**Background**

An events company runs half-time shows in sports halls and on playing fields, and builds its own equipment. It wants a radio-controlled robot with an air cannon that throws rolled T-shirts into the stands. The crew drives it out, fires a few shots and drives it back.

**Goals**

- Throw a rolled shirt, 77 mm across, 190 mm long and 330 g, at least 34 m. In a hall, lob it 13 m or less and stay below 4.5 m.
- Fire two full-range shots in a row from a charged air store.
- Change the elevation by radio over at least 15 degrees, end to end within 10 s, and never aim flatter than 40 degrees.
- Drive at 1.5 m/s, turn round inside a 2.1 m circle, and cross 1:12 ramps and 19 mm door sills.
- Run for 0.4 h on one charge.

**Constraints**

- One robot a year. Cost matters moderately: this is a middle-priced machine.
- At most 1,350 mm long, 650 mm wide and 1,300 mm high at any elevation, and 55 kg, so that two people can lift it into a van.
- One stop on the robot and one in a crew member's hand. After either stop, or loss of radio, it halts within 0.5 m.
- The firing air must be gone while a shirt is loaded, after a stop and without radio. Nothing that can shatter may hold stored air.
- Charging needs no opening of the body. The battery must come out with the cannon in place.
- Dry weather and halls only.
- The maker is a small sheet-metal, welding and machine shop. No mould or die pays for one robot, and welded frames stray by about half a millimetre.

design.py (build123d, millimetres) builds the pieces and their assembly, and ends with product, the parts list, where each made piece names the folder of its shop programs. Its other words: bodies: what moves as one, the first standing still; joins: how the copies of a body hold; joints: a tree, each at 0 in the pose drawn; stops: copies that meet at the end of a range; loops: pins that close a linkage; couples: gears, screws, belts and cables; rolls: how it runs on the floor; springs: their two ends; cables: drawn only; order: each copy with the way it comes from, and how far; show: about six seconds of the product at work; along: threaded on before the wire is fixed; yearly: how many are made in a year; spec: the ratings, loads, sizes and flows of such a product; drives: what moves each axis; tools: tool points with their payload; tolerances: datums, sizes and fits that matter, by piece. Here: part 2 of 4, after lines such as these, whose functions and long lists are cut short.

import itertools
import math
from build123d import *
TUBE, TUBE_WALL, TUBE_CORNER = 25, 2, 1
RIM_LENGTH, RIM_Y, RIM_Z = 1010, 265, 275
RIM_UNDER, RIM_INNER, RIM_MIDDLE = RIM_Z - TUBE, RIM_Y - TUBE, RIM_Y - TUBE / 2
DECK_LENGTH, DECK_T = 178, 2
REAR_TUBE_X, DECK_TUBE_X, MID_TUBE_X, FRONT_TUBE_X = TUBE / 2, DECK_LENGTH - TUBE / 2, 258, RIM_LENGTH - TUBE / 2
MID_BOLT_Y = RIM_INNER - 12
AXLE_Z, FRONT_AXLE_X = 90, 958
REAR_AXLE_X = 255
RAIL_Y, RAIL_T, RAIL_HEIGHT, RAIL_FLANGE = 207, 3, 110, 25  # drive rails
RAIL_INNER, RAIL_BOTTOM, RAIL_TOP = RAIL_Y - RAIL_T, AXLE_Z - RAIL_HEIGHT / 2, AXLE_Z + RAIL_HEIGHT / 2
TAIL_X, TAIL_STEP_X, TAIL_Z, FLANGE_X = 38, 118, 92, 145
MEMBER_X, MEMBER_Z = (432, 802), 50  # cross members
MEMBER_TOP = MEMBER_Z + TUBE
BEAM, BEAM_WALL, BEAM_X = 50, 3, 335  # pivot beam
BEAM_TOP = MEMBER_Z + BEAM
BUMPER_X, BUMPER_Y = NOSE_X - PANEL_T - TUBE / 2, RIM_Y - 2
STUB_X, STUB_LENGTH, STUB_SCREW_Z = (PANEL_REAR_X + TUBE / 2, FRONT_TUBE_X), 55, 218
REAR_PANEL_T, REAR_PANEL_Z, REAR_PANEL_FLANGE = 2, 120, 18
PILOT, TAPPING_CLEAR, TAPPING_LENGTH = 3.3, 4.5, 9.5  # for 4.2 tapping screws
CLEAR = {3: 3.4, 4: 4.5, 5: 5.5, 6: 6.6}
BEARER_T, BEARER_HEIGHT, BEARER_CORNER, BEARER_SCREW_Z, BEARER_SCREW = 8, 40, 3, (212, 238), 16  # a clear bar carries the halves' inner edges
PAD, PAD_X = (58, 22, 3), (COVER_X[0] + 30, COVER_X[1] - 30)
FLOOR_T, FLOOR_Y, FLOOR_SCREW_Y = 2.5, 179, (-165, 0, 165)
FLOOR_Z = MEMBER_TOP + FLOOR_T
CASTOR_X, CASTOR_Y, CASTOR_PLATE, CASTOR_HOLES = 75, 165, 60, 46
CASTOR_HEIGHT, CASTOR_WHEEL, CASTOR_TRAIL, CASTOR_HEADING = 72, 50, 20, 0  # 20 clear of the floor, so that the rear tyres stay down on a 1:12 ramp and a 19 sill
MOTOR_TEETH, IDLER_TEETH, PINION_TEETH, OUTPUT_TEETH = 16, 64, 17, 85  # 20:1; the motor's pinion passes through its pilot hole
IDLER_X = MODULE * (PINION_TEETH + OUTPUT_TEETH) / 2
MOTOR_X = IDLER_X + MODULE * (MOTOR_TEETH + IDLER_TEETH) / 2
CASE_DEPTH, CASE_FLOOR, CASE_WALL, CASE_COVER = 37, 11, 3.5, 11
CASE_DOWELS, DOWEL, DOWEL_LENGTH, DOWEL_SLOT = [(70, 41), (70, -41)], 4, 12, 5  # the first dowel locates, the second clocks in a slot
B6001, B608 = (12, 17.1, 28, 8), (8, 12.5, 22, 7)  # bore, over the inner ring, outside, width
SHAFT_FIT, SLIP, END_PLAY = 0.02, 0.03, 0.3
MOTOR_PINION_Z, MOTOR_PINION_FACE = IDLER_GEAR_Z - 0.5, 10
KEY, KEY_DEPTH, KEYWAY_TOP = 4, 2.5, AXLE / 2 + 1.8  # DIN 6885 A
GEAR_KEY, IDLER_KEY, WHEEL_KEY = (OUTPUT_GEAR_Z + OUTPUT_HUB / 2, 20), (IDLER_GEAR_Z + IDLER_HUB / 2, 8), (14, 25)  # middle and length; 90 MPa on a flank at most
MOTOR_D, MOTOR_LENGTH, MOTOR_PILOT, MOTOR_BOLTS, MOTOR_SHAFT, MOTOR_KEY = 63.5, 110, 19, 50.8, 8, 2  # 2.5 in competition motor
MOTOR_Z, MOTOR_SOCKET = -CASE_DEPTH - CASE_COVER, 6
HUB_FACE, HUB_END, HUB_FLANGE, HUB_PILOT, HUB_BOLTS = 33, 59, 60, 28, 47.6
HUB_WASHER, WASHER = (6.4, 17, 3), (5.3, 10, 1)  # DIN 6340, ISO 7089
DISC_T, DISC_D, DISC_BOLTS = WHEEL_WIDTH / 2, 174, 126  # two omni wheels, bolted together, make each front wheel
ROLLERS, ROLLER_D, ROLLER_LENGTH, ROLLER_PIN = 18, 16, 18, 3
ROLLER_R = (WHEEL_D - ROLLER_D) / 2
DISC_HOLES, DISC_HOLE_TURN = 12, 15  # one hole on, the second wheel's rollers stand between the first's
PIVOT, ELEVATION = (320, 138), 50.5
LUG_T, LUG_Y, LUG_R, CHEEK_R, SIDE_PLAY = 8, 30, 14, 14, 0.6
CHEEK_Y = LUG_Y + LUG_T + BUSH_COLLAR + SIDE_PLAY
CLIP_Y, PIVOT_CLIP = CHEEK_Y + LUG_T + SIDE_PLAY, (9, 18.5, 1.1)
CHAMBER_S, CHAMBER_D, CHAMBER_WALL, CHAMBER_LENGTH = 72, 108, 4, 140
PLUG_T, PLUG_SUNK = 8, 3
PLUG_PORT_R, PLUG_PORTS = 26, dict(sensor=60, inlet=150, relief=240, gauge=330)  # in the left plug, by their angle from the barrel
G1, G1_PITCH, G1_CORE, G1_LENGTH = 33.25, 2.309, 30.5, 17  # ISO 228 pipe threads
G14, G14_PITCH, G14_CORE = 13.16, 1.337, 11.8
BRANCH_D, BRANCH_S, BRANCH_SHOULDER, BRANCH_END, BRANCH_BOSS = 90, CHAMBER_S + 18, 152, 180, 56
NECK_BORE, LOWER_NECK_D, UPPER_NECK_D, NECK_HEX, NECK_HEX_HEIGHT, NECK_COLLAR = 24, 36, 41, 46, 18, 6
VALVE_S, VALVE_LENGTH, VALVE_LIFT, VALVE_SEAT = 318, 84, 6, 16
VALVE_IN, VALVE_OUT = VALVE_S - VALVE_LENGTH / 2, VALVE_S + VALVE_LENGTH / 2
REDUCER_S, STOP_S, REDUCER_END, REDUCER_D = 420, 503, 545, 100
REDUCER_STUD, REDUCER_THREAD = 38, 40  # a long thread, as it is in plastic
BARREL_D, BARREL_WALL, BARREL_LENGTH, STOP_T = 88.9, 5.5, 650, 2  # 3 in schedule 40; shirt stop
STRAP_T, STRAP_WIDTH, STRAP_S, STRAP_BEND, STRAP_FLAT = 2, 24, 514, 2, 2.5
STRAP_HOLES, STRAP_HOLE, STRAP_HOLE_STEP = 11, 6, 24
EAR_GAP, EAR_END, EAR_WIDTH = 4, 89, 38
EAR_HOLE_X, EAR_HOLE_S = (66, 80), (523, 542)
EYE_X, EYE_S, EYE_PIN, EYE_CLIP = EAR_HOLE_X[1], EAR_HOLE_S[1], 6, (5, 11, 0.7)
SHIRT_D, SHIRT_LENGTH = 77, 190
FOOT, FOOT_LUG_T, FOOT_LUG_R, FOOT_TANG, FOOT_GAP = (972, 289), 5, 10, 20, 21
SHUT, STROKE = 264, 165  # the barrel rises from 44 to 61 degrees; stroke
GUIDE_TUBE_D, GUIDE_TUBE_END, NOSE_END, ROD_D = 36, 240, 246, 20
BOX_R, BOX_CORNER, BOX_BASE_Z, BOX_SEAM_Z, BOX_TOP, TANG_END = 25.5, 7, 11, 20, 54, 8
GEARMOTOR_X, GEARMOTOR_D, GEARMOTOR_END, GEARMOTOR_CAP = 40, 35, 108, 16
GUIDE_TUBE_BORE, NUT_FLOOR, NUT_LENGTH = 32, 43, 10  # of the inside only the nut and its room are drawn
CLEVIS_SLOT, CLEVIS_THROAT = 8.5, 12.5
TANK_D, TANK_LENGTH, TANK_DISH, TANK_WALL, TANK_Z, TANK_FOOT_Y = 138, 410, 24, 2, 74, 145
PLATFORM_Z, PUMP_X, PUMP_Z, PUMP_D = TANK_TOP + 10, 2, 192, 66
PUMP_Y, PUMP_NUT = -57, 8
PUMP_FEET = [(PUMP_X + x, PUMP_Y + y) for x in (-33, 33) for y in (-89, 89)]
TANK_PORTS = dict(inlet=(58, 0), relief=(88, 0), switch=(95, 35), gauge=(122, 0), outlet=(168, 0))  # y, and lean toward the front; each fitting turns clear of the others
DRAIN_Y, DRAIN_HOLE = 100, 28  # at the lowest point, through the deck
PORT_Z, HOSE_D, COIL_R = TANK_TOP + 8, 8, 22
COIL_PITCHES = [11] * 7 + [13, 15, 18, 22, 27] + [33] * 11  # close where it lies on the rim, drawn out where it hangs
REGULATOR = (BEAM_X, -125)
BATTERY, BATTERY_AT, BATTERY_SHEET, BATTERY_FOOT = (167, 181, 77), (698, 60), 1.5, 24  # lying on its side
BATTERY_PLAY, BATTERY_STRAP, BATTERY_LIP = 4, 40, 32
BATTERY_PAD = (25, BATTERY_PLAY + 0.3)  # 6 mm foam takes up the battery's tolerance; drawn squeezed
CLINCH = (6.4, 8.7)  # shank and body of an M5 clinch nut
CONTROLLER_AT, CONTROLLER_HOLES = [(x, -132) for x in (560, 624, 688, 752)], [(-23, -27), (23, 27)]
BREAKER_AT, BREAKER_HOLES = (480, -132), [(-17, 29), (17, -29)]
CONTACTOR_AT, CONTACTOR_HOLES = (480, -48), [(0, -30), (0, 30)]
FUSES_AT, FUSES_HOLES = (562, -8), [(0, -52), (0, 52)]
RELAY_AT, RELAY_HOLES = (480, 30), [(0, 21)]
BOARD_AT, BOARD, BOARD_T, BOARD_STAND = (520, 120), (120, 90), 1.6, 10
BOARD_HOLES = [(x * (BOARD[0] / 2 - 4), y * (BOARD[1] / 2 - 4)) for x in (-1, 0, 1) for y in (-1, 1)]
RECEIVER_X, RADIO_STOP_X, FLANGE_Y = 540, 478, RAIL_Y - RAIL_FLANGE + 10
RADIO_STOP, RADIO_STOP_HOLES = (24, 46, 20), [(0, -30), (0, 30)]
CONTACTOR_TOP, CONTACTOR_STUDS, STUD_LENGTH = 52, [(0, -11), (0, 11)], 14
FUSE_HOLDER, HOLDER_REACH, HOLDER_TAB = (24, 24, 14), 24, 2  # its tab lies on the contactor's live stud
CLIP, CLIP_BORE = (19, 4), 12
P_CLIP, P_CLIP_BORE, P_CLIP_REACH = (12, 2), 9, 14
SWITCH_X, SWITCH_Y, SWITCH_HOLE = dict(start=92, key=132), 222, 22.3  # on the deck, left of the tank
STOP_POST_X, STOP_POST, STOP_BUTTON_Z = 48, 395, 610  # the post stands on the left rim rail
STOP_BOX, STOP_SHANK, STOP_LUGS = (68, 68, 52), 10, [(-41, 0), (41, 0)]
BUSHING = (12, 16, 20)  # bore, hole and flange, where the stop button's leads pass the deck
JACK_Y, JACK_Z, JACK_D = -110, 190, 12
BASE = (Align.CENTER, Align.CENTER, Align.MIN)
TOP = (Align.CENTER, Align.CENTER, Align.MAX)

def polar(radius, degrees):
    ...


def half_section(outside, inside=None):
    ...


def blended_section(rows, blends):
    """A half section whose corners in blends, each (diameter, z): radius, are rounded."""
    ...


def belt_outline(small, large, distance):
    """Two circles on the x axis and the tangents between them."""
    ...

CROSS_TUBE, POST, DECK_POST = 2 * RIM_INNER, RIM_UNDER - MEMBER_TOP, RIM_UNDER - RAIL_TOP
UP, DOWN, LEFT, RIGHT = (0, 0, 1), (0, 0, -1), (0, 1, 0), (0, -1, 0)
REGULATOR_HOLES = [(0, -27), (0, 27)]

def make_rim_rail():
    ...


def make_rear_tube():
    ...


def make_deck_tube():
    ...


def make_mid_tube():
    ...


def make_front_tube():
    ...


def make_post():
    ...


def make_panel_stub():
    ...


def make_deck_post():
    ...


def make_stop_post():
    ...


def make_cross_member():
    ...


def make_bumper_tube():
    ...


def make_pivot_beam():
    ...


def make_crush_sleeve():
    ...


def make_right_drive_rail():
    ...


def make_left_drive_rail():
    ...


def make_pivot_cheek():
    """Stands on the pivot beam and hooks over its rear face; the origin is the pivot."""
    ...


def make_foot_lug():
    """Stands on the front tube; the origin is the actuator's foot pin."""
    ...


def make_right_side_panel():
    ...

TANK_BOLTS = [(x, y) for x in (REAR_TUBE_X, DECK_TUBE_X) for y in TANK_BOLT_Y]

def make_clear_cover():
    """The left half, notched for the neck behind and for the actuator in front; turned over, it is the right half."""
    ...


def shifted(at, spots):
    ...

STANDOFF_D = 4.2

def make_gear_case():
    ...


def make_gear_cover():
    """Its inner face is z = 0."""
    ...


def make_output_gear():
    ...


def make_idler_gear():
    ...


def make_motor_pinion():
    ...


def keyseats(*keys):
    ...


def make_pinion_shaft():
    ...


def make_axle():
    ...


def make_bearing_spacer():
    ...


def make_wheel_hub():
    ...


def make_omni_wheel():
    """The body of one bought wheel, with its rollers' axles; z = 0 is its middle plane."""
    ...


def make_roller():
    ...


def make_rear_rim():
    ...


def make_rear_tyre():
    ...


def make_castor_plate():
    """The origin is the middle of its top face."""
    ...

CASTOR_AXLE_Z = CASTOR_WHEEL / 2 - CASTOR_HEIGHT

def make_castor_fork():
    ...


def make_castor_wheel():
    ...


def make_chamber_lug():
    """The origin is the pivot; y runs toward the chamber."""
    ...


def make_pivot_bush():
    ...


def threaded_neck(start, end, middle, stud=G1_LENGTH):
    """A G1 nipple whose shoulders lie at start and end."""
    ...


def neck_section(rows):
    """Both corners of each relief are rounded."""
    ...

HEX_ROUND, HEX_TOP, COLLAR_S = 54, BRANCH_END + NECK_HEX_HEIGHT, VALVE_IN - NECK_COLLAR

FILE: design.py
LOWER_NECK = threaded_neck(BRANCH_END, VALVE_IN, [(HEX_ROUND, BRANCH_END, 3), (HEX_ROUND, HEX_TOP, 3), (LOWER_NECK_D, HEX_TOP), (LOWER_NECK_D, COLLAR_S),
                                                  (UPPER_NECK_D, COLLAR_S), (UPPER_NECK_D, VALVE_IN, 0.5)])
UPPER_NECK = threaded_neck(VALVE_OUT, REDUCER_S, [(UPPER_NECK_D, VALVE_OUT, 0.5), (UPPER_NECK_D, REDUCER_S, 0.5)], REDUCER_STUD)


def make_lower_neck():
    with BuildPart() as neck:
        revolve(neck_section(LOWER_NECK), axis=Axis.Z)
        with BuildSketch():
            RegularPolygon(NECK_HEX / 2, 6, major_radius=False)
        extrude(amount=VALVE_OUT, mode=Mode.INTERSECT)
    return neck.part


def make_upper_neck():
    with BuildPart() as neck:
        revolve(neck_section(UPPER_NECK), axis=Axis.Z)
    return neck.part


BARREL_BORE = BARREL_D - 2 * BARREL_WALL
REDUCER = ([(47, REDUCER_S, 1), (58, 458), (REDUCER_D, 478), (REDUCER_D, REDUCER_END, 1.5)],
           [(G1, REDUCER_S), (G1, REDUCER_S + REDUCER_THREAD), (G1 + 4, REDUCER_S + REDUCER_THREAD), (G1 + 5, 467), (BARREL_BORE, 487), (BARREL_BORE, STOP_S),
            (BARREL_D + 0.3, STOP_S), (BARREL_D + 0.3, REDUCER_END, 1)])
REDUCER_BLENDS = {REDUCER[0][1]: 20, REDUCER[0][2]: 20}


def make_reducer():
    with BuildPart() as reducer:
        revolve(blended_section(REDUCER, REDUCER_BLENDS), axis=Axis.Z)
    return reducer.part


def make_shirt_stop():
    with BuildPart() as stop:
        with BuildSketch():
            Circle((BARREL_D - 1) / 2)
            Circle(10, mode=Mode.SUBTRACT)
            with PolarLocations(25, 6):
                Circle(10, mode=Mode.SUBTRACT)
        extrude(amount=STOP_T)
    return stop.part


BARREL = [(BARREL_D, 0, 1), (BARREL_D, BARREL_LENGTH, 1)], [(BARREL_BORE, 0, 0.5), (BARREL_BORE, BARREL_LENGTH, 1.5)]


def make_barrel():
    with BuildPart() as barrel:
        revolve(half_section(*BARREL), axis=Axis.Z)
    return barrel.part


def strap_geometry():
    """The angle at which the band ends, and the x at which each ear's flat begins."""
    band, turn, ear = REDUCER_D / 2 + STRAP_T / 2, STRAP_BEND + STRAP_T / 2, (EAR_GAP + STRAP_T) / 2
    reach, lag = math.hypot(band + turn, STRAP_FLAT), math.degrees(math.atan2(STRAP_FLAT, band + turn))
    ear_x = math.sqrt(reach ** 2 - (ear + turn) ** 2)
    return math.degrees(math.atan2(ear + turn, ear_x)) + lag, ear_x


EAR_STEP_X, EYE_HOLE = 59, EYE_PIN + 0.25


def make_barrel_strap():
    """Perforated band with two ears: a screw draws it tight, and the actuator's clevis straddles the ears."""
    angle, ear_x = strap_geometry()
    bend_at = Vector(ear_x, EAR_GAP / 2 + STRAP_T + STRAP_BEND)
    with BuildPart() as strap:
        with BuildSketch():
            with BuildLine():
                for side in (1, -1):
                    ends = []
                    for band, turn in ((REDUCER_D / 2, STRAP_BEND + STRAP_T), (REDUCER_D / 2 + STRAP_T, STRAP_BEND)):
                        flip = lambda p: (Vector(p).X, side * Vector(p).Y)
                        foot, root = bend_at - Vector(polar(turn, angle)), bend_at - Vector(0, turn)
                        ThreePointArc((-band, 0), flip(polar(band, 90)), flip(polar(band, angle)))
                        Line(flip(polar(band, angle)), flip(foot))
                        RadiusArc(flip(foot), flip(root), -side * turn)
                        ends.append(Line(flip(root), flip((EAR_END, root.Y))) @ 1)
                    Line(*ends)
            make_face()
        extrude(amount=STRAP_WIDTH, dir=UP)
        with Locations(*((EAR_STEP_X, side * (EAR_GAP + STRAP_T) / 2, 0) for side in (1, -1))):
            Box(EAR_END - EAR_STEP_X, STRAP_T, EAR_WIDTH, align=(Align.MIN, Align.CENTER, Align.MIN))
        fillet(strap.edges().filter_by(Axis.Y).filter_by(lambda e: e.center().X > EAR_END - 1 or e.center().Z > EAR_WIDTH - 1), 3)
        with Locations(*((x, 0, s - STRAP_S) for x in EAR_HOLE_X for s in EAR_HOLE_S)):
            Cylinder(EYE_HOLE / 2, REDUCER_D, rotation=(90, 0, 0), mode=Mode.SUBTRACT)
        with Locations((0, 0, STRAP_WIDTH / 2)):
            with PolarLocations(REDUCER_D / 2, STRAP_HOLES, 180 - STRAP_HOLES // 2 * STRAP_HOLE_STEP, STRAP_HOLES * STRAP_HOLE_STEP):
                Cylinder(STRAP_HOLE / 2, 4 * STRAP_T, rotation=(0, 90, 0), mode=Mode.SUBTRACT)
    return strap.part


def make_valve_body():
    """Brass diaphragm valve. Air enters from -z, fills the gallery round the seat, and leaves through the seat toward +z."""
    half = VALVE_LENGTH / 2
    with BuildPart() as body:
        with BuildSketch(Plane.XY.offset(-half)):
            RegularPolygon(21, 6, major_radius=False, rotation=30)
        extrude(amount=VALVE_LENGTH)
        with BuildSketch(Plane.YZ.offset(-22)):
            Circle(27)
        extrude(amount=40)
        with BuildSketch(Plane.YZ.offset(18)):
            RectangleRounded(58, 58, 9)
        extrude(amount=15)
        with BuildSketch(Plane.YZ.offset(33)):
            Circle(9)
            with GridLocations(44, 44, 2, 2):
                Circle(4)
        extrude(amount=4)
        with Locations(Plane.YZ.offset(33)):
            Cylinder(8, 57, align=BASE)
        with Locations(Plane.YZ.offset(82)):
            Cylinder(11, 5, align=BASE)
        with Locations(Plane((33, 14, 0), z_dir=(1, 0, 0))):
            Cylinder(2, 9, align=BASE)
        with Locations(Plane.YZ.offset(-16)):
            Cylinder(23, VALVE_SEAT + 16 + 4 + VALVE_LIFT, align=BASE, mode=Mode.SUBTRACT)
            Cylinder(15, VALVE_SEAT + 16, align=BASE)
        Cylinder(15, half, align=BASE)
        with Locations(Plane.YZ.offset(-NECK_BORE / 2 - 1)):
            Cylinder(NECK_BORE / 2 + 0.5, VALVE_SEAT + NECK_BORE / 2 + 1, align=BASE, mode=Mode.SUBTRACT)
        Cylinder(NECK_BORE / 2, half, align=BASE, mode=Mode.SUBTRACT)
        with Locations((0, 0, -17)):
            Cylinder(NECK_BORE / 2, half, align=TOP, mode=Mode.SUBTRACT)
        with Locations(Plane.YZ.offset(VALVE_SEAT)):
            Cylinder(6.1, 64, align=BASE, mode=Mode.SUBTRACT)
        with Locations(Plane.XY.offset(half), Plane((0, 0, -half), z_dir=DOWN)):
            Cylinder(G1 / 2, G1_LENGTH + 1, align=TOP, mode=Mode.SUBTRACT)
    return body.part


def make_valve_coil():
    with BuildPart() as coil:
        with BuildSketch(Plane.YZ.offset(37)):
            RectangleRounded(40, 42, 10)
            Circle(8, mode=Mode.SUBTRACT)
        extrude(amount=45)
        with Locations(Plane((37, 14, 0), z_dir=(1, 0, 0))):
            Cylinder(2, 6, align=BASE, mode=Mode.SUBTRACT)
        with Locations((66, 0, 21)):
            Box(24, 24, 14, align=BASE)
    return coil.part


def make_valve_plunger():
    with BuildPart() as plunger:
        revolve(half_section([(45.8, 0), (45.8, 4), (12, 4), (12, 44)]), axis=Axis.Z)
    return plunger.part


def make_valve_spring():
    with BuildPart() as spring:
        Cylinder(5, 20, align=BASE)
        Hole(4)
    return spring.part


def make_shirt():
    with BuildPart() as shirt:
        Cylinder(SHIRT_D / 2, SHIRT_LENGTH, align=BASE)
        fillet(shirt.edges().filter_by(GeomType.CIRCLE), 10)
    return shirt.part


# ================================================================ actuator, bought
def box_outline(z, inset=0):
    with BuildSketch(Plane.XY.offset(z)) as outline:
        with Locations((GEARMOTOR_X / 2, 0)):
            RectangleRounded(GEARMOTOR_X + 2 * (BOX_R - inset), 2 * (BOX_R - inset), BOX_CORNER - inset)
    return outline.sketch


def make_actuator_case():
    """Foot, gear box with its screwed lid, guide tube and nose; the origin is the foot pin."""
    with BuildPart() as case:
        extrude(box_outline(BOX_BASE_Z), amount=BOX_SEAM_Z - BOX_BASE_Z)
        extrude(box_outline(BOX_SEAM_Z, 0.6), amount=1)
        extrude(box_outline(BOX_SEAM_Z + 1), amount=BOX_TOP - BOX_SEAM_Z - 1)
        with BuildSketch(Plane.XY.offset(BOX_BASE_Z)):
            RectangleRounded(2 * TANG_END, FOOT_TANG, 2)
        extrude(amount=-BOX_BASE_Z - TANG_END)
        with Locations((GEARMOTOR_X / 2, 0, BOX_BASE_Z)), GridLocations(GEARMOTOR_X + 2 * BOX_R - 12, 2 * BOX_R - 12, 2, 2):
            Cylinder(3.5, 3, align=TOP)
        revolve(half_section([(GUIDE_TUBE_D, BOX_TOP), (GUIDE_TUBE_D, GUIDE_TUBE_END), (GUIDE_TUBE_D + 2, GUIDE_TUBE_END), (GUIDE_TUBE_D + 2, NOSE_END, 1)]), axis=Axis.Z)
        with Locations((0, 0, NUT_FLOOR)):
            Cylinder(GUIDE_TUBE_BORE / 2, NUT_LENGTH + STROKE, align=BASE, mode=Mode.SUBTRACT)
            Cylinder((ROD_D + 0.1) / 2, NOSE_END, align=BASE, mode=Mode.SUBTRACT)
        with Locations((GEARMOTOR_X, 0, BOX_TOP)):
            Cylinder(GEARMOTOR_D / 2, 5, align=TOP, mode=Mode.SUBTRACT)
        Cylinder(EYE_PIN / 2, FOOT_TANG, rotation=(90, 0, 0), mode=Mode.SUBTRACT)
    return case.part


def make_actuator_motor():
    with BuildPart() as motor:
        revolve(half_section([(GEARMOTOR_D, BOX_TOP - 5), (GEARMOTOR_D, GEARMOTOR_END, 1.5)]), axis=Axis.Z)
    return motor.part


def make_actuator_cap():
    """The motor's end cap, where both leads come out."""
    with BuildPart() as cap:
        revolve(half_section([(GEARMOTOR_D - 1, 0), (GEARMOTOR_D - 1, GEARMOTOR_CAP, 2)]), axis=Axis.Z)
        with Locations((0, -12, 3)):
            Box(18, 10, 10, align=(Align.CENTER, Align.MAX, Align.MIN))
    return cap.part


def make_actuator_rod():
    """Nut, rod and clevis; the origin is the eye pin."""
    nut, low = GUIDE_TUBE_BORE - 0.1, NUT_FLOOR - SHUT
    with BuildPart() as rod:
        revolve(half_section([(nut, low), (nut, low + NUT_LENGTH), (ROD_D, low + NUT_LENGTH), (ROD_D, 8, 1.5)]), axis=Axis.Z)
        Box(ROD_D, CLEVIS_SLOT, 2 * CLEVIS_THROAT, mode=Mode.SUBTRACT)
        Cylinder(EYE_PIN / 2, ROD_D, rotation=(90, 0, 0), mode=Mode.SUBTRACT)
    return rod.part


# ================================================================ air supply, bought
def tank_shell(wall):
    radius, end = TANK_D / 2 - wall, TANK_LENGTH / 2 - wall
    straight = TANK_LENGTH / 2 - TANK_DISH
    with BuildSketch(Plane.XY.offset(TANK_Z)) as section:
        with BuildLine():
            Line((radius, -straight), (radius, straight))
            for side in (1, -1):
                Spline((radius, side * straight), (radius - 14, side * (end - 9)), (0, side * end), tangents=((0, side), (-1, 0)))
            Line((0, -end), (0, end))
        make_face()
    return section.sketch


TANK_MOUTHS = {name: Pos(0, y, TANK_Z) * Rot(Y=lean) * Pos(Z=PORT_Z - TANK_Z) for name, (y, lean) in {**TANK_PORTS, "drain": (DRAIN_Y, 180)}.items()}


def make_air_tank():
    """Steel receiver with two feet, a platform for the compressor, five G1/4 ports on top and one below for the drain."""
    axis = Axis((0, 0, TANK_Z), LEFT)
    with BuildPart() as tank:
        revolve(tank_shell(0), axis=axis)
        with Locations((0, -TANK_FOOT_Y, 0), (0, TANK_FOOT_Y, 0)):
            Box(DECK_LENGTH - 2, 26, 3, align=BASE)
            with Locations((-42, 0, 0), (42, 0, 0)):
                Box(3, 26, 24, align=BASE)
        with Locations((PUMP_X, PUMP_Y, PLATFORM_Z)):
            Box(84, 200, 4, align=TOP)
            with Locations((-22, 0, 0), (22, 0, 0)):
                Box(3, 184, 17, align=TOP)
        with Locations(*((x, y, PLATFORM_Z) for x, y in PUMP_FEET)):
            Cylinder(5, PUMP_NUT, align=TOP)
        with Locations(*TANK_MOUTHS.values()):
            Cylinder(11, 12, align=TOP)
        revolve(tank_shell(TANK_WALL), axis=axis, mode=Mode.SUBTRACT)
        with Locations(*TANK_MOUTHS.values()):
            Cylinder(G14 / 2, 16, align=TOP, mode=Mode.SUBTRACT)
        with Locations(*((x - DECK_LENGTH / 2, y, 0) for x, y in TANK_BOLTS)):
            Cylinder(CLEAR[6] / 2, 3, align=BASE, mode=Mode.SUBTRACT)
        with Locations(*((x, y, PLATFORM_Z) for x, y in PUMP_FEET)):
            Cylinder(5 / 2, PUMP_NUT, align=TOP, mode=Mode.SUBTRACT)
    return tank.part


CRANK_Y, HEAD_Z, HEAD_X, PUMP_FOOT = (-132, -84), 258, PUMP_X - 9, 8
PUMP_MOTOR, PUMP_MOTOR_LENGTH = Plane((PUMP_X + 4, CRANK_Y[1], PUMP_Z + 2), z_dir=LEFT), 108


def crankcase_outline(y):
    with BuildSketch(Plane.XZ.offset(-y)) as outline:
        Polygon((PUMP_X - 36, PLATFORM_Z + PUMP_FOOT), (PUMP_X + 36, PLATFORM_Z + PUMP_FOOT), (PUMP_X + 20, PUMP_Z + 26), (PUMP_X - 26, PUMP_Z + 26), align=None)
        fillet(outline.vertices(), 6)
    return outline.sketch


def make_compressor_pump():
    """Crankcase, finned cylinder and head."""
    middle = sum(CRANK_Y) / 2
    with BuildPart() as pump:
        extrude(crankcase_outline(CRANK_Y[0]), amount=CRANK_Y[1] - CRANK_Y[0], dir=LEFT)
        with Locations((HEAD_X, middle, PUMP_Z)):
            Cylinder(18, HEAD_Z - PUMP_Z - 8, align=BASE)
        with BuildSketch(*(Plane.XY.offset(z) for z in range(PUMP_Z + 29, HEAD_Z - 18, 6))):
            with Locations((HEAD_X, middle)):
                RectangleRounded(54, 48, 10)
        extrude(amount=3)
        with BuildSketch(Plane.XY.offset(HEAD_Z - 18)):
            with Locations((HEAD_X, middle)):
                RectangleRounded(60, 52, 10)
        extrude(amount=18)
        fillet(pump.edges().group_by(Axis.Z)[-1], 4)
        with Locations((HEAD_X, middle, HEAD_Z)):
            with GridLocations(9, 0, 5, 1):
                Box(3, 60, 5, align=TOP, mode=Mode.SUBTRACT)
        with Locations(Plane((HEAD_X - 12, middle + 26, HEAD_Z - 12), z_dir=LEFT)):
            Cylinder(4, 14, align=TOP, mode=Mode.SUBTRACT)
        with Locations(PUMP_MOTOR):
            Cylinder(15, 8, align=TOP, mode=Mode.SUBTRACT)
    return pump.part


def make_compressor_motor():
    with BuildPart() as motor:
        with Locations(PUMP_MOTOR):
            Cylinder(PUMP_D / 2, PUMP_MOTOR_LENGTH, align=BASE)
            Cylinder(15, 8, align=TOP)
        fillet(motor.edges().group_by(Axis.Y)[-1], 12)
    return motor.part


def make_compressor_frame():
    """The black end cover, through whose slots and filter the air is drawn in, and the cradle with its four feet."""
    with BuildPart() as frame:
        extrude(crankcase_outline(CRANK_Y[0]), amount=8, dir=RIGHT)
        with Locations((PUMP_X - 2, CRANK_Y[0] - 8, PUMP_Z)):
            Box(30, 3, 24, mode=Mode.SUBTRACT)
            with GridLocations(7, 0, 4, 1):
                Box(3, 16, 18, mode=Mode.SUBTRACT)
        with Locations((PUMP_X, PUMP_Y, PLATFORM_Z)):
            Box(50, 190, PUMP_FOOT, align=BASE)
        with BuildSketch(Plane.XY.offset(PLATFORM_Z)):
            with Locations(*((PUMP_X, y) for y in {y for _, y in PUMP_FEET})):
                SlotCenterToCenter(66, 14)
            with Locations(*PUMP_FEET):
                Circle(CLEAR[5] / 2, mode=Mode.SUBTRACT)
        extrude(amount=PUMP_FOOT)
    return frame.part


PORT_THREAD, PORT_BORE = 9, 6


def port_stem(height, bore=PORT_BORE):
    """A G1/4 stud under z = 0, with a passage."""
    with BuildPart() as stem:
        Cylinder(G14 / 2, PORT_THREAD, align=TOP)
        with BuildSketch():
            RegularPolygon(8.5, 6, major_radius=False)
        extrude(amount=height)
        if bore:
            Hole(bore / 2)
    return stem.part


def make_check_valve():
    with BuildPart() as valve:
        add(port_stem(34))
        with Locations((0, 0, 34)):
            Cylinder(4, 10, align=TOP, mode=Mode.SUBTRACT)
    return valve.part


def make_leader_hose():
    """Braided hose from the head, over the motor, down to the check valve."""
    start, end = Vector(HEAD_X - 12, sum(CRANK_Y) / 2 + 26, HEAD_Z - 12), TANK_MOUTHS["inlet"].position + Vector(0, 0, 34)
    with BuildPart() as hose:
        with BuildLine():
            Spline(start, (HEAD_X - 8, -30, HEAD_Z - 12), (PUMP_X - 6, 12, HEAD_Z - 6), (PUMP_X + 18, 30, HEAD_Z + 10), (PUMP_X + 38, 42, HEAD_Z - 12), (14, 55, HEAD_Z - 42), end, tangents=(LEFT, DOWN))
        with BuildSketch(Plane(start, z_dir=LEFT)):
            Circle(6)
            Circle(3, mode=Mode.SUBTRACT)
        sweep()
        with Locations(Plane(start, z_dir=LEFT), Plane(end)):
            Cylinder(4, 8, align=TOP)
            Cylinder(3, 8, align=TOP, mode=Mode.SUBTRACT)
    return hose.part


PRESSURE_SWITCH, PRESSURE_SENSOR = (26, 36), (20, 36)  # diameter, and height over the port


def round_fitting(diameter, height):
    with BuildPart() as fitting:
        add(port_stem(8, 0))
        with Locations((0, 0, 8)):
            Cylinder(diameter / 2, height - 8, align=BASE)
        fillet(fitting.edges().group_by(Axis.Z)[-1], diameter / 8)
    return fitting.part


def make_pressure_switch():
    return round_fitting(*PRESSURE_SWITCH)


def make_pressure_sensor():
    return round_fitting(*PRESSURE_SENSOR)


def make_relief_valve():
    """It blows off through a cross hole; the knob on top lifts it for a test."""
    with BuildPart() as valve:
        add(round_fitting(14, 26))
        revolve(half_section([(3, 26), (3, 30), (9, 30), (9, 33, 0.5)]), axis=Axis.Z)
        with Locations((0, 0, 17)):
            Cylinder(2.5, 14, rotation=(90, 0, 0), mode=Mode.SUBTRACT)
    return valve.part


def make_gauge():
    """The dial faces -x."""
    with BuildPart() as gauge:
        add(port_stem(14, 0))
        with Locations(Plane((0, 0, 28), z_dir=(-1, 0, 0))):
            Cylinder(16, 18)
            with Locations((0, 0, 9)):
                Cylinder(14, 1.5, align=TOP, mode=Mode.SUBTRACT)
    return gauge.part


def make_drain_cock():
    with BuildPart() as cock:
        add(port_stem(7, 0))
        with Locations((0, 0, 7)):
            Box(3, 22, 7, align=BASE)
    return cock.part


def elbow(height, reach):
    """A G1/4 stud elbow whose push-in socket for 8 mm hose opens toward +x."""
    with BuildPart() as fitting:
        add(port_stem(height + 9, 0))
        with Locations(Plane((0, 0, height), z_dir=(1, 0, 0))):
            Cylinder(7.5, reach, align=BASE)
            Cylinder(PORT_BORE / 2 - 0.5, reach, align=BASE, mode=Mode.SUBTRACT)
            with Locations((0, 0, reach)):
                Cylinder(HOSE_D / 2, 12, align=TOP, mode=Mode.SUBTRACT)
        with Locations((0, 0, height + 3)):
            Cylinder(PORT_BORE / 2, 40, align=TOP, mode=Mode.SUBTRACT)
    return fitting.part


SHUTOFF, INLET_ELBOW = (20, 26), (12, 22)


def make_shutoff_valve():
    with BuildPart() as valve:
        add(elbow(*SHUTOFF))
        with Locations((6, 0, SHUTOFF[0] + 9)):
            Box(34, 8, 4, align=BASE)
    return valve.part


def make_inlet_elbow():
    return elbow(*INLET_ELBOW)


REGULATOR_PORT, REGULATOR_REACH = 24, 26


def make_regulator():
    """Hose in from -x, a G1/4 port toward +x; the locking knob on top, a flat gauge toward -y."""
    with BuildPart() as regulator:
        with BuildSketch():
            RectangleRounded(36, 68, 5)
            with Locations(*REGULATOR_HOLES):
                Circle(TAPPING_CLEAR / 2, mode=Mode.SUBTRACT)
        extrude(amount=3)
        Box(36, 36, 42, align=BASE)
        Cylinder(14, 70, align=BASE)
        chamfer(regulator.edges().group_by(Axis.Z)[-1], 3)
        with Locations(Plane((0, -18, REGULATOR_PORT), z_dir=RIGHT)):
            Cylinder(14, 3, align=BASE)
            with Locations((0, 0, 3)):
                Cylinder(12, 1, align=TOP, mode=Mode.SUBTRACT)
        with Locations((0, 0, REGULATOR_PORT)):
            Cylinder(10, 2 * REGULATOR_REACH, rotation=(0, 90, 0))
            Cylinder(PORT_BORE / 2 - 0.5, 2 * REGULATOR_REACH, rotation=(0, 90, 0), mode=Mode.SUBTRACT)
            for side, d in ((-1, HOSE_D), (1, G14)):
                with Locations(Plane((side * REGULATOR_REACH, 0, 0), z_dir=(side, 0, 0))):
                    Cylinder(d / 2, 12, align=TOP, mode=Mode.SUBTRACT)
    return regulator.part


FILL_BLOCK, FILL_COIL_Z, FILL_OUTLET_Z, FILL_SOCKET, FILL_COIL = (26, 24, 46), 19, 42, 29, 43


def make_fill_valve():
    """Its stud is the inlet. Coil and hose socket stand toward +x, the exhaust's silencer toward -x."""
    with BuildPart() as valve:
        add(port_stem(6, 0))
        with Locations((0, 0, 6)):
            Box(*FILL_BLOCK, align=BASE)
        with BuildSketch(Plane.YZ.offset(FILL_BLOCK[0] / 2)):
            with Locations((0, FILL_COIL_Z)):
                RectangleRounded(28, 22, 4)
        extrude(amount=FILL_COIL - FILL_BLOCK[0] / 2)
        with Locations(Plane((0, 0, FILL_OUTLET_Z), z_dir=(1, 0, 0))):
            Cylinder(7.5, FILL_SOCKET, align=BASE)
            Cylinder(6, 24, align=TOP)
            with Locations((0, 0, FILL_SOCKET)):
                Cylinder(HOSE_D / 2, 12, align=TOP, mode=Mode.SUBTRACT)
    return valve.part


TANK_AT = Vector(DECK_LENGTH / 2, 0, RIM_Z + DECK_T)
COIL_SPINE = [(184, 214, 342), (226, 214, 341), (268, 206, 328), (298, 176, 286), (293, 128, 238), (274, 72, 211), (264, 16, 196), (257, -36, 182), (252, -84, 168)]


def make_coil_hose():
    """Self-coiling hose from the shut-off valve, round a loop, over the rim and across the tub to the regulator."""
    start = TANK_AT + TANK_MOUTHS["outlet"].position + Vector(SHUTOFF[1] - 12, 0, SHUTOFF[0])
    end = Vector(REGULATOR[0] - REGULATOR_REACH + 12, REGULATOR[1], BEAM_TOP + REGULATOR_PORT)
    spine, count, turns = Edge.make_spline([Vector(p) for p in COIL_SPINE]), len(COIL_PITCHES), []
    across = Vector(UP)
    for k, share in enumerate([0, *itertools.accumulate(pitch / sum(COIL_PITCHES) / 6 for pitch in COIL_PITCHES for _ in range(6))]):
        along = spine % min(share, 1)
        across = (across - along * across.dot(along)).normalized()
        turns.append(spine @ min(share, 1) + across.rotate(Axis((0, 0, 0), along), 60 * k) * COIL_R)
    forward = Vector(1, 0, 0)
    lead_in, lead_out = [start + forward * 22, (150, 176, 456), (168, 196, 436), (160, 226, 404), (166, 238, 376)], [(258, -120, 172), (280, -126, 134), end - forward * 22]
    line = Edge.make_spline([Vector(p) for p in (start, start + forward * 7, start + forward * 14, *lead_in, *turns, *lead_out, end - forward * 14, end - forward * 7, end)])
    with BuildPart() as hose:
        with BuildSketch(Plane(start, z_dir=line % 0)):
            Circle(HOSE_D / 2)
            Circle(HOSE_D / 2 - 1.5, mode=Mode.SUBTRACT)
        sweep(path=Wire([line.trim(k / count, (k + 1) / count) for k in range(count)]))
    return hose.part


# ================================================================ electrics, bought but for the board
def make_drive_motor():
    """The origin is its mounting face; an encoder sits under the tail cap, and the socket for both on it."""
    with BuildPart() as motor:
        revolve(half_section([(MOTOR_D - 6, -MOTOR_LENGTH, 2), (MOTOR_D - 6, 10 - MOTOR_LENGTH), (MOTOR_D, 10 - MOTOR_LENGTH, 1), (MOTOR_D, 0, 1), (MOTOR_PILOT - 0.05, 0), (MOTOR_PILOT - 0.05, 2.5, 0.4)]), axis=Axis.Z)
        revolve(half_section([(MOTOR_SHAFT + 0.1, -92), (MOTOR_SHAFT + 0.1, -82), (43, -82), (43, -14), (MOTOR_SHAFT + 0.1, -14), (MOTOR_SHAFT + 0.1, 2.5)]), axis=Axis.Z, mode=Mode.SUBTRACT)
        with Locations((0, MOTOR_BOLTS / 2), (0, -MOTOR_BOLTS / 2)):
            Cylinder(5 / 2, 11, align=TOP, mode=Mode.SUBTRACT)
        with Locations((0, 0, -MOTOR_LENGTH)):
            Box(20, 20, MOTOR_SOCKET, align=TOP)
    return motor.part


def make_drive_rotor():
    shaft = MOTOR_SHAFT - SLIP
    with BuildPart() as rotor:
        revolve(half_section([(shaft, -91), (shaft, -81.9), (14, -81.9), (14, -80), (42, -80), (42, -16), (14, -16), (14, -14.1), (shaft, -14.1), (shaft, 35, 0.5)]), axis=Axis.Z)
        with Locations((MOTOR_SHAFT / 2 - 1.1, 0, MOTOR_PINION_Z - MOTOR_Z)):
            Box(MOTOR_KEY, MOTOR_KEY, MOTOR_PINION_FACE, align=(Align.MIN, Align.CENTER, Align.MIN))
    return rotor.part


UNIT_FOOT = 3


def unit_foot(width, length, holes):
    with BuildSketch() as foot:
        RectangleRounded(width, length, 4)
        with Locations(*holes):
            Circle(TAPPING_CLEAR / 2, mode=Mode.SUBTRACT)
    return foot.sketch


BATTERY_POST = (-BATTERY[0] / 2 - 6, 72, 58)


def make_battery():
    with BuildPart() as battery:
        Box(*BATTERY, align=BASE)
        fillet(battery.edges(), 3)
        with Locations(*((-BATTERY[0] / 2, side * BATTERY_POST[1], BATTERY_POST[2]) for side in (1, -1))):
            Box(12, 14, 14)
    return battery.part


def make_motor_controller():
    """Supply terminals toward +y, motor terminals toward -y, a fan on top."""
    with BuildPart() as controller:
        extrude(unit_foot(56, 66, CONTROLLER_HOLES), amount=UNIT_FOOT)
        Box(52, 42, 24, align=BASE)
        Box(26, 64, 18, align=BASE)
        with BuildSketch(Plane.XY.offset(24)):
            RectangleRounded(40, 40, 3)
        extrude(amount=20)
        with BuildSketch(Plane.XY.offset(44)):
            Circle(18.5)
            Circle(9, mode=Mode.SUBTRACT)
            with PolarLocations(14, 4, 45):
                Rectangle(12, 2.5, mode=Mode.SUBTRACT)
        extrude(amount=-8, mode=Mode.SUBTRACT)
    return controller.part


def make_main_breaker():
    with BuildPart() as breaker:
        extrude(unit_foot(48, 73, BREAKER_HOLES), amount=UNIT_FOOT)
        Box(44, 44, 34, align=BASE)
        Cylinder(4, 40, align=BASE)
        with Locations((12, 28, 0), (-12, -28, 0)):
            Box(16, 14, 28, align=BASE)
    return breaker.part


def make_contactor():
    with BuildPart() as contactor:
        extrude(unit_foot(30, 72, CONTACTOR_HOLES), amount=UNIT_FOOT)
        Cylinder(22, CONTACTOR_TOP, align=BASE)
        fillet(contactor.edges().group_by(Axis.Z)[-1], 2)
        with Locations(*((x, y, CONTACTOR_TOP) for x, y in CONTACTOR_STUDS)):
            Cylinder(8 / 2, STUD_LENGTH, align=BASE)
    return contactor.part


MAXI_FUSE, STANDARD_FUSE = (29, 9, 12), (19, 5, 8)  # ISO 8820-3 blade fuses, as far as they stand out
FUSE_WAYS = [(x, y) for x in (-15, 15) for y in (-14, 0, 14)]


def make_fuse_block():
    """Five maxi fuses, a standard one for the board, and a minus bar."""
    with BuildPart() as block:
        extrude(unit_foot(60, 116, FUSES_HOLES), amount=UNIT_FOOT)
        Box(60, 92, 24, align=BASE)
        with Locations((0, 0, 24)):
            for ways, fuse in ((FUSE_WAYS[:-1], MAXI_FUSE), (FUSE_WAYS[-1:], STANDARD_FUSE)):
                with Locations(*ways):
                    Box(*fuse, align=BASE)
            with GridLocations(0, 72, 1, 2):
                Cylinder(4, 10, align=BASE)
    return block.part


def make_relay():
    with BuildPart() as relay:
        extrude(unit_foot(28, 54, RELAY_HOLES), amount=UNIT_FOOT)
        Box(28, 28, 28, align=BASE)
    return relay.part


def make_radio_receiver():
    with BuildPart() as receiver:
        Box(45, 18, 14, align=BASE)
        fillet(receiver.edges().filter_by(Axis.Z), 2)
        with Locations((18, 0, 14)):
            Cylinder(1.5, 70, align=BASE)
    return receiver.part


def make_radio_stop():
    with BuildPart() as receiver:
        extrude(unit_foot(RADIO_STOP[0], 72, RADIO_STOP_HOLES), amount=UNIT_FOOT)
        Box(*RADIO_STOP, align=BASE)
        with Locations((0, -16, RADIO_STOP[2])):
            Cylinder(1.5, 70, align=BASE)
    return receiver.part


def make_control_board():
    with BuildPart() as board:
        with BuildSketch():
            RectangleRounded(*BOARD, 3)
            with Locations(*BOARD_HOLES):
                Circle(3.2 / 2, mode=Mode.SUBTRACT)
        extrude(amount=BOARD_T)
    return board.part


SWITCH_DEPTH = 46


def panel_switch(head):
    """z = 0 is the panel's outer face; a ring nut and the contact block lie behind it."""
    return half_section([(21, -SWITCH_DEPTH), (21, -14), (22, -14), (22, 0), (29, 0), *head])


def make_stop_box():
    """z = 0 is its back, and x points up; a lug above and one below take the screws."""
    with BuildPart() as box:
        extrude(unit_foot(94, 24, STOP_LUGS), amount=UNIT_FOOT)
        Box(*STOP_BOX, align=BASE)
        with Locations((0, 0, STOP_BOX[2])):
            Cylinder(22 / 2, STOP_SHANK, align=TOP, mode=Mode.SUBTRACT)
    return box.part


def make_lead_bushing():
    """z = 0 is the deck's top face."""
    bore, hole, flange = BUSHING
    with BuildPart() as bushing:
        revolve(half_section([(hole, -6), (hole, 0), (flange, 0), (flange, 2)], [(bore, -6), (bore, 2)]), axis=Axis.Z)
    return bushing.part


def make_stop_button():
    """z = 0 is the front of its box."""
    with BuildPart() as button:
        revolve(half_section([(22, -STOP_SHANK), (22, 0), (29, 0), (29, 9), (18, 9), (18, 15), (40, 15), (40, 22), (30, 27)]), axis=Axis.Z)
    return button.part


def make_start_button():
    with BuildPart() as button:
        revolve(panel_switch([(29, 10, 1), (23, 10), (23, 8)]), axis=Axis.Z)
    return button.part


def make_arming_key():
    with BuildPart() as switch:
        revolve(panel_switch([(29, 10, 1)]), axis=Axis.Z)
        Box(20, 2.5, 30, align=BASE)
    return switch.part


def make_plain_nut(d, flats, height):
    with BuildPart() as nut:
        extrude(socket(flats, 0), amount=height)
        Hole(d / 2)
    return nut.part


JACK_DEPTH = 18


def make_charge_socket():
    """Its body is plastic, so that neither pole meets the frame."""
    with BuildPart() as jack:
        revolve(half_section([(10, -JACK_DEPTH), (10, -9), (JACK_D, -9), (JACK_D, 0), (15, 0), (15, 2)], [(0, -JACK_DEPTH), (0, 0), (2.1, 0), (2.1, -8), (5.7, -8), (5.7, 2)]), axis=Axis.Z)
    return jack.part


def make_fuse_holder():
    """Two blade fuses on top, and through terminals for the returns; the origin is the stud that feeds its tab."""
    with BuildPart() as holder:
        with BuildSketch():
            with Locations((-HOLDER_REACH / 2, 0)):
                SlotCenterToCenter(HOLDER_REACH, 16)
            Circle(8.4 / 2, mode=Mode.SUBTRACT)
        extrude(amount=HOLDER_TAB)
        with Locations((-HOLDER_REACH - FUSE_HOLDER[0] / 2, 0)):
            Box(*FUSE_HOLDER, align=BASE)
            with Locations((0, 0, FUSE_HOLDER[2])), GridLocations(11, 0, 2, 1):
                Box(5, 19, 8, align=BASE)
    return holder.part


CLIP_HEIGHT = CLIP[1] + CLIP_BORE / 2


def make_cable_clip():
    """An adhesive base with a cable tie; the leads run along x."""
    with BuildPart() as clip:
        Box(CLIP[0], CLIP[0], CLIP[1], align=BASE)
        with BuildSketch(Plane.YZ):
            with Locations((0, CLIP_HEIGHT)):
                Circle(CLIP_BORE / 2 + 1.2)
                Circle(CLIP_BORE / 2, mode=Mode.SUBTRACT)
        extrude(amount=2, both=True)
    return clip.part


def make_p_clip():
    """Its screw stands at the origin; the leads run along x."""
    with BuildPart() as clip:
        with BuildSketch(Plane.YZ):
            with Locations((-7, 0)):
                Rectangle(P_CLIP_REACH + 7, P_CLIP[1], align=Align.MIN)
            with Locations((P_CLIP_REACH, P_CLIP_BORE / 2 + 1)):
                Circle(P_CLIP_BORE / 2 + 1)
                Circle(P_CLIP_BORE / 2, mode=Mode.SUBTRACT)
        extrude(amount=P_CLIP[0] / 2, both=True)
        Hole(CLEAR[5] / 2)
    return clip.part


TIE_X, TIE_S = LOWER_NECK_D / 2 + 2.9, 236


def make_neck_tie():
    """A cable tie round the lower neck and the valve's leads."""
    with BuildPart() as tie:
        extrude(belt_outline(4.4, LOWER_NECK_D / 2 + 1.2, TIE_X), amount=2, both=True)
        extrude(belt_outline(3.2, LOWER_NECK_D / 2, TIE_X), amount=2, both=True, mode=Mode.SUBTRACT)
    return tie.part


def make_battery_pad():
    with BuildPart() as pad:
        Box(BATTERY_STRAP, *BATTERY_PAD, align=BASE)
    return pad.part


# ================================================================ small standard parts
CAP_HEAD, BUTTON_HEAD, KEY_SIZE, NUT_SIZE = {5: 8.5, 6: 10}, {3: 5.7, 5: 9.5}, {5: 4, 6: 5}, {5: (8, 4.7, 6.2), 6: (10, 5.2, 7)}


def socket(size, z):
    with BuildSketch(Plane.XY.offset(z)) as hexagon:
        RegularPolygon(size / 2, 6, major_radius=False)
    return hexagon.sketch


def make_cap_screw(d, length):
    with BuildPart() as screw:
        revolve(half_section([(d, -length, 0.1 * d), (d, 0), (CAP_HEAD[d], 0), (CAP_HEAD[d], d, 0.08 * d)]), axis=Axis.Z)
        extrude(socket(KEY_SIZE[d], d), amount=-0.55 * d, mode=Mode.SUBTRACT)
    return screw.part


def make_button_screw(d, length):
    head = BUTTON_HEAD[d]
    with BuildPart() as screw:
        revolve(half_section([(d, -length, 0.12 * d), (d, 0), (head, 0), (head, 0.08 * d), (0.85 * head, 0.3 * d), (0.5 * head, 0.55 * d)]), axis=Axis.Z)
        extrude(socket(d * 0.6 + 0.2 * (d == 3), 0.55 * d), amount=-0.33 * d, mode=Mode.SUBTRACT)
    return screw.part


def make_tapping_screw(length=TAPPING_LENGTH):
    with BuildPart() as screw:
        revolve(half_section([(0.8, -length), (4.2, 3.4 - length), (4.2, 0), (8, 0), (8, 2), (5.2, 3.5)]), axis=Axis.Z)
        with Locations(*(Location((0, 0, 3.5), (0, 0, turn)) for turn in (0, 90))):
            Box(4, 0.9, 1.9, align=TOP, mode=Mode.SUBTRACT)
    return screw.part


def make_lock_nut(d):
    flats, height, overall = NUT_SIZE[d]
    with BuildPart() as nut:
        extrude(socket(flats, 0), amount=height)
        Cylinder(0.46 * flats, overall, align=BASE)
        Hole(d / 2)
    return nut.part


def make_clinch_nut():
    with BuildPart() as nut:
        revolve(half_section([(CLINCH[0], -0.9), (CLINCH[0], 0), (CLINCH[1], 0), (CLINCH[1], 2)]), axis=Axis.Z)
        Hole(5 / 2)
    return nut.part


def make_ring(bore, outside, height):
    """A washer or standoff."""
    with BuildPart() as ring:
        Cylinder(outside / 2, height, align=BASE)
        Hole(bore / 2)
    return ring.part


def make_inner_ring(bearing):
    with BuildPart() as ring:
        revolve(half_section([(bearing[1], 0), (bearing[1], bearing[3])], [(bearing[0], 0, 0.3), (bearing[0], bearing[3], 0.3)]), axis=Axis.Z)
    return ring.part


def make_outer_ring(bearing):
    with BuildPart() as ring:
        revolve(half_section([(bearing[2], 0, 0.3), (bearing[2], bearing[3], 0.3)], [(bearing[1] + 0.1, 0), (bearing[1] + 0.1, bearing[3])]), axis=Axis.Z)
    return ring.part


def make_dowel(d, length):
    with BuildPart() as dowel:
        revolve(half_section([(d, 0, 0.1 * d), (d, length, 0.1 * d)]), axis=Axis.Z)
    return dowel.part


def make_key(length):
    """Lies along z in a keyseat on the x side of a 12 mm shaft."""
    with BuildPart() as key:
        extrude(keyseats((0, length)), amount=KEY)
    return key.part


def make_e_clip(groove, outside, thickness):
    """Open toward +x."""
    with BuildPart() as clip:
        with BuildSketch():
            Circle(outside / 2)
            Circle(groove / 2, mode=Mode.SUBTRACT)
            Rectangle(outside, 0.85 * groove, align=(Align.MIN, Align.CENTER), mode=Mode.SUBTRACT)
        extrude(amount=thickness)
    return clip.part


def make_clevis_pin(grip):
    """Its head bears on z = 0; the clip's groove lies a grip below."""
    d, low = EYE_PIN - 0.05, -grip - EYE_CLIP[2] - 0.05
    with BuildPart() as pin:
        revolve(half_section([(d, low - 2.5, 0.6), (d, low), (EYE_CLIP[0], low), (EYE_CLIP[0], -grip), (d, -grip), (d, 0), (10, 0), (10, 2, 0.5)]), axis=Axis.Z)
    return pin.part


def make_cover_pad():
    with BuildPart() as pad:
        Box(*PAD, align=BASE)
    return pad.part


def make_tube_plug():
    with BuildPart() as plug:
        with BuildSketch():
            RectangleRounded(TUBE, TUBE, TUBE_CORNER)
        extrude(amount=3)
        Box(TUBE - 2 * TUBE_WALL, TUBE - 2 * TUBE_WALL, 12, align=TOP)
    return plug.part


# ================================================================ where things stand
def facing(origin, way, x=None):
    """A place whose z points along way."""
    return Plane(origin, x_dir=x, z_dir=way).location


def lying(origin, along, up=UP):
    """The place of a tube whose x runs along, and whose z points up."""
    return Plane(origin, x_dir=along, z_dir=up).location


FORWARD, BACK, SIDES = (1, 0, 0), (-1, 0, 0), (-1, 1)
OVER = Rot(X=180)


def upright(x, side, y, z):
    """A standing tube whose drilled face looks outward."""
    return lying((x, side * y, z), UP, (side, 0, 0))

# right front, left front, right rear, left rear
DRIVE_NAMES = ("right front", "left front", "right rear", "left rear")
DRIVES = [facing((x, side * RAIL_INNER, AXLE_Z), (0, side, 0), BACK) for x in (FRONT_AXLE_X, REAR_AXLE_X) for side in SIDES]
IDLERS = [drive * Pos(IDLER_X, 0) for drive in DRIVES]
MOTORS = [drive * Pos(MOTOR_X, 0, MOTOR_Z) for drive in DRIVES]
ROTORS = [motor * Rot(Z=180 / MOTOR_TEETH) for motor in MOTORS]
AXLE_BEARINGS = [drive * Pos(Z=z) for drive in DRIVES for z in (-CASE_FLOOR, -CASE_DEPTH - B6001[3])]
IDLER_BEARINGS = [idler * Pos(Z=z) for idler in IDLERS for z in (-CASE_FLOOR, -CASE_DEPTH - B608[3])]
ROWS = [drive * Pos(Z=HUB_FACE + z * DISC_T) * Rot(Z=turn) for drive in DRIVES[:2] for z, turn in ((0.5, 0), (1.5, 360 / DISC_HOLES))]
ROLLER_PLACES = [row * Rot(Z=360 * k / ROLLERS) * Pos(ROLLER_R, 0) * Rot(X=90) for row in ROWS for k in range(ROLLERS)]


def bolt_circle(diameter, z, turn=DISC_HOLE_TURN):
    return [Pos(*polar(diameter / 2, turn + 60 * k), z) for k in range(6)]


CASTORS = [Pos(CASTOR_X, side * CASTOR_Y, TAIL_Z) for side in SIDES]
FORKS = [castor * Rot(Z=CASTOR_HEADING) for castor in CASTORS]
CASTOR_AXLES = [fork * Pos(CASTOR_TRAIL, 0, CASTOR_AXLE_Z) * Rot(X=90) for fork in FORKS]

GUN = Pos(PIVOT[0], 0, PIVOT[1]) * Rot(Y=90 - ELEVATION)
CHAMBER = GUN * facing((0, 0, CHAMBER_S), LEFT, UP)
VALVE = GUN * Pos(Z=VALVE_S)
POPPET = VALVE * facing((VALVE_SEAT, 0, 0), FORWARD)
INLET_PLUG = CHAMBER * Pos(Z=CHAMBER_LENGTH / 2 - PLUG_SUNK)
PLUG_MOUTHS = {name: INLET_PLUG * Pos(polar(PLUG_PORT_R, angle)) for name, angle in PLUG_PORTS.items()}
INLET, SENSOR = PLUG_MOUTHS["inlet"] * Rot(Z=65), PLUG_MOUTHS["sensor"]
EYE = (GUN * Pos(EYE_X, 0, EYE_S)).position
FOOT_PIN = Vector(FOOT[0], 0, FOOT[1])
STRUT = facing(FOOT_PIN, EYE - FOOT_PIN, Vector(RIGHT).cross(EYE - FOOT_PIN))
EXTENDED = (EYE - FOOT_PIN).length - SHUT
FOOT_GRIP, EYE_GRIP = FOOT_GAP + 2 * FOOT_LUG_T + 0.5, ROD_D + 0.5
FOOT_HEAD, EYE_HEAD = facing(FOOT_PIN - Vector(0, FOOT_GAP / 2 + FOOT_LUG_T, 0), RIGHT, DOWN), facing(EYE - Vector(0, ROD_D / 2, 0), RIGHT, DOWN)

TANK = Pos(TANK_AT)
PORTS = {name: TANK * mouth for name, mouth in TANK_MOUTHS.items()}
FILL = facing((REGULATOR[0] + REGULATOR_REACH, REGULATOR[1], BEAM_TOP + REGULATOR_PORT), FORWARD, UP)
SWITCHES = {name: Pos(x, SWITCH_Y, RIM_Z + DECK_T) for name, x in SWITCH_X.items()}
JACK = facing((-REAR_PANEL_T, JACK_Y, JACK_Z), BACK, UP)
STOP_PLACE = facing((STOP_POST_X - TUBE / 2, RIM_MIDDLE, STOP_BUTTON_Z), BACK, UP)
HOLDER = Pos(*shifted(CONTACTOR_AT, CONTACTOR_STUDS)[0], FLOOR_Z + CONTACTOR_TOP)
P_CLIPS = [facing((MID_TUBE_X, side * MID_BOLT_Y, RIM_UNDER), DOWN, (side, 0, 0)) for side in SIDES]
BEARER_X = MEMBER_X[1] + TUBE / 2
BOARD_Z = FLOOR_Z - FLOOR_T + BOARD_STAND
TRAY_PADS = [facing((side * (BATTERY[0] / 2 + BATTERY_PLAY), 0, BATTERY_LIP / 2), (-side, 0, 0), LEFT) for side in SIDES]
STRAP_PADS = [place for side in SIDES for place in (facing((0, side * (BATTERY[1] / 2 + BATTERY_PLAY), BATTERY_LIP / 2 + 2), (0, -side, 0), FORWARD),
                                                    facing((0, side * (BATTERY[1] / 2 - 16), BATTERY[2] + BATTERY_PLAY), DOWN, FORWARD))]
PUMP_LEAD_Y, STOP_LEAD_Y, STOP_LEAD_Z = 106, P_CLIP_REACH - MID_BOLT_Y, 222
CLIPS = {  # each with what it is stuck on; its leads run along its x
    **{name: ("Pivot beam-1", Pos(BEAM_X, y, BEAM_TOP)) for name, y in (("left motor", -60), ("right motor", -80), ("pump low", PUMP_LEAD_Y))},
    "pump high": ("Mid tube-1", facing((MID_TUBE_X - TUBE / 2, PUMP_LEAD_Y, RIM_Z - TUBE / 2), BACK, UP)),
    "stop panel": ("Rear panel-1", facing((0, 60, STOP_LEAD_Z), FORWARD, RIGHT)),
    "stop rear": ("Rear tube-1", facing((REAR_TUBE_X, -205, RIM_UNDER), DOWN, RIGHT)),
    "stop deck": ("Deck tube-1", facing((DECK_TUBE_X, STOP_LEAD_Y, RIM_UNDER), DOWN, FORWARD)),
    "charge deck": ("Deck tube-1", facing((DECK_TUBE_X, JACK_Y, RIM_UNDER), DOWN, FORWARD)),
    "charge mid": ("Mid tube-1", facing((MID_TUBE_X, -180, RIM_UNDER), DOWN, FORWARD)),
    "right rail": ("Right drive rail-1", Pos(385, -FLANGE_Y, RAIL_TOP)),
    "left rail": ("Left drive rail-1", Pos(385, FLANGE_Y, RAIL_TOP)),
    "actuator front": ("Left drive rail-1", Pos(770, FLANGE_Y, RAIL_TOP)),
    "actuator rear": ("Left drive rail-1", Pos(640, FLANGE_Y, RAIL_TOP)),
    "valve": ("Floor plate-1", Pos(MEMBER_X[0], 22, FLOOR_Z)),
    "stop post": ("Stop post-1", facing((STOP_POST_X, RIM_INNER, 430), RIGHT, DOWN)),
}


def on_floor(at, z=0):
    return Pos(*at, FLOOR_Z + z)


def on_right_rail(x, z=0):
    return Pos(x, -FLANGE_Y, RAIL_TOP + z) * Rot(Z=90)


if __name__ == "__main__":
    rim_rail, post, panel_stub, deck_post, cross_member = make_rim_rail(), make_post(), make_panel_stub(), make_deck_post(), make_cross_member()
    pivot_cheek, foot_lug, chamber_lug, pivot_bush, cover = make_pivot_cheek(), make_foot_lug(), make_chamber_lug(), make_pivot_bush(), make_clear_cover()
    gear_case, gear_cover, axle, pinion_shaft, spacer, hub = make_gear_case(), make_gear_cover(), make_axle(), make_pinion_shaft(), make_bearing_spacer(), make_wheel_hub()
    output_gear, idler_gear, motor_pinion, motor, rotor = make_output_gear(), make_idler_gear(), make_motor_pinion(), make_drive_motor(), make_drive_rotor()
    omni_wheel, roller, rear_rim, rear_tyre = make_omni_wheel(), make_roller(), make_rear_rim(), make_rear_tyre()
    castor_plate, castor_fork, castor_wheel, controller = make_castor_plate(), make_castor_fork(), make_castor_wheel(), make_motor_controller()
    inner_6001, outer_6001, inner_608, outer_608 = make_inner_ring(B6001), make_outer_ring(B6001), make_inner_ring(B608), make_outer_ring(B608)
    gear_key, idler_key, wheel_key = make_key(GEAR_KEY[1]), make_key(IDLER_KEY[1]), make_key(WHEEL_KEY[1])
    dowel, pad, tube_plug, p_clip = make_dowel(DOWEL, DOWEL_LENGTH), make_cover_pad(), make_tube_plug(), make_p_clip()
    m3x6, m5x8, m5x12, m5x16, m5x35 = make_button_screw(3, 6), make_button_screw(5, 8), make_button_screw(5, 12), make_button_screw(5, 16), make_button_screw(5, 35)
    m5x20, m5x50, m6x16, m6x40 = make_cap_screw(5, 20), make_cap_screw(5, 50), make_cap_screw(6, 16), make_cap_screw(6, 40)
    tapping_screw, bearer_screw, sleeve, nut5, nut6 = make_tapping_screw(), make_tapping_screw(BEARER_SCREW), make_crush_sleeve(), make_lock_nut(5), make_lock_nut(6)
    hub_washer, washer, standoff, switch_nut = make_ring(*HUB_WASHER), make_ring(*WASHER), make_ring(3, STANDOFF_D, BOARD_STAND), make_plain_nut(22, 28, 5)
    clinch_nut, terminal_nut, battery_pad, cable_clip, relay = make_clinch_nut(), make_plain_nut(8, 13, 6.8), make_battery_pad(), make_cable_clip(), make_relay()
    pivot_clip, eye_clip, gauge, relief_valve = make_e_clip(*PIVOT_CLIP), make_e_clip(*EYE_CLIP), make_gauge(), make_relief_valve()
    rim_z, member_z = RIM_Z - TUBE / 2, MEMBER_Z + TUBE / 2

    assembly = Compound(children=[
        Location() * make_right_drive_rail(),  # Right drive rail-1
        Location() * make_left_drive_rail(),  # Left drive rail-1
        *[lying((x, 0, member_z), LEFT) * cross_member for x in MEMBER_X],  # Cross member
        lying((BUMPER_X, 0, member_z), LEFT) * make_bumper_tube(),  # Bumper tube-1
        lying((BEAM_X, 0, MEMBER_Z + BEAM / 2), LEFT) * make_pivot_beam(),  # Pivot beam-1
        *[facing((PIVOT[0], y, PIVOT[1]), RIGHT, FORWARD) * pivot_cheek for y in (-CHEEK_Y, CHEEK_Y + LUG_T)],  # Pivot cheek
        *[upright(x, side, RIM_MIDDLE, MEMBER_TOP + POST / 2) * post for x in MEMBER_X for side in SIDES],  # Post
        *[upright(x, side, RIM_MIDDLE, RIM_UNDER - STUB_LENGTH / 2) * panel_stub for x in STUB_X for side in SIDES],  # Panel stub
        *[upright(DECK_TUBE_X, side, RAIL_Y - 2 * RAIL_T - TUBE / 2, RAIL_TOP + DECK_POST / 2) * deck_post for side in SIDES],  # Deck post
        upright(STOP_POST_X, 1, RIM_MIDDLE, RIM_Z + STOP_POST / 2) * make_stop_post(),  # Stop post-1
        *[lying((RIM_LENGTH / 2, side * RIM_MIDDLE, rim_z), (-side, 0, 0)) * rim_rail for side in SIDES],  # Rim rail
        lying((REAR_TUBE_X, 0, rim_z), LEFT) * make_rear_tube(),  # Rear tube-1
        lying((DECK_TUBE_X, 0, rim_z), LEFT) * make_deck_tube(),  # Deck tube-1
        lying((MID_TUBE_X, 0, rim_z), LEFT) * make_mid_tube(),  # Mid tube-1
        lying((FRONT_TUBE_X, 0, rim_z), LEFT) * make_front_tube(),  # Front tube-1
        *[facing((FOOT[0], y, FOOT[1]), RIGHT, FORWARD) * foot_lug for y in (-FOOT_GAP / 2, FOOT_GAP / 2 + FOOT_LUG_T)],  # Foot lug
        *[place * tube_plug for place in (*(facing((BUMPER_X, side * BUMPER_Y, member_z), (0, side, 0), FORWARD) for side in SIDES), Pos(STOP_POST_X, RIM_MIDDLE, RIM_Z + STOP_POST))],  # Tube plug

        Location() * make_right_side_panel(),  # Right side panel-1
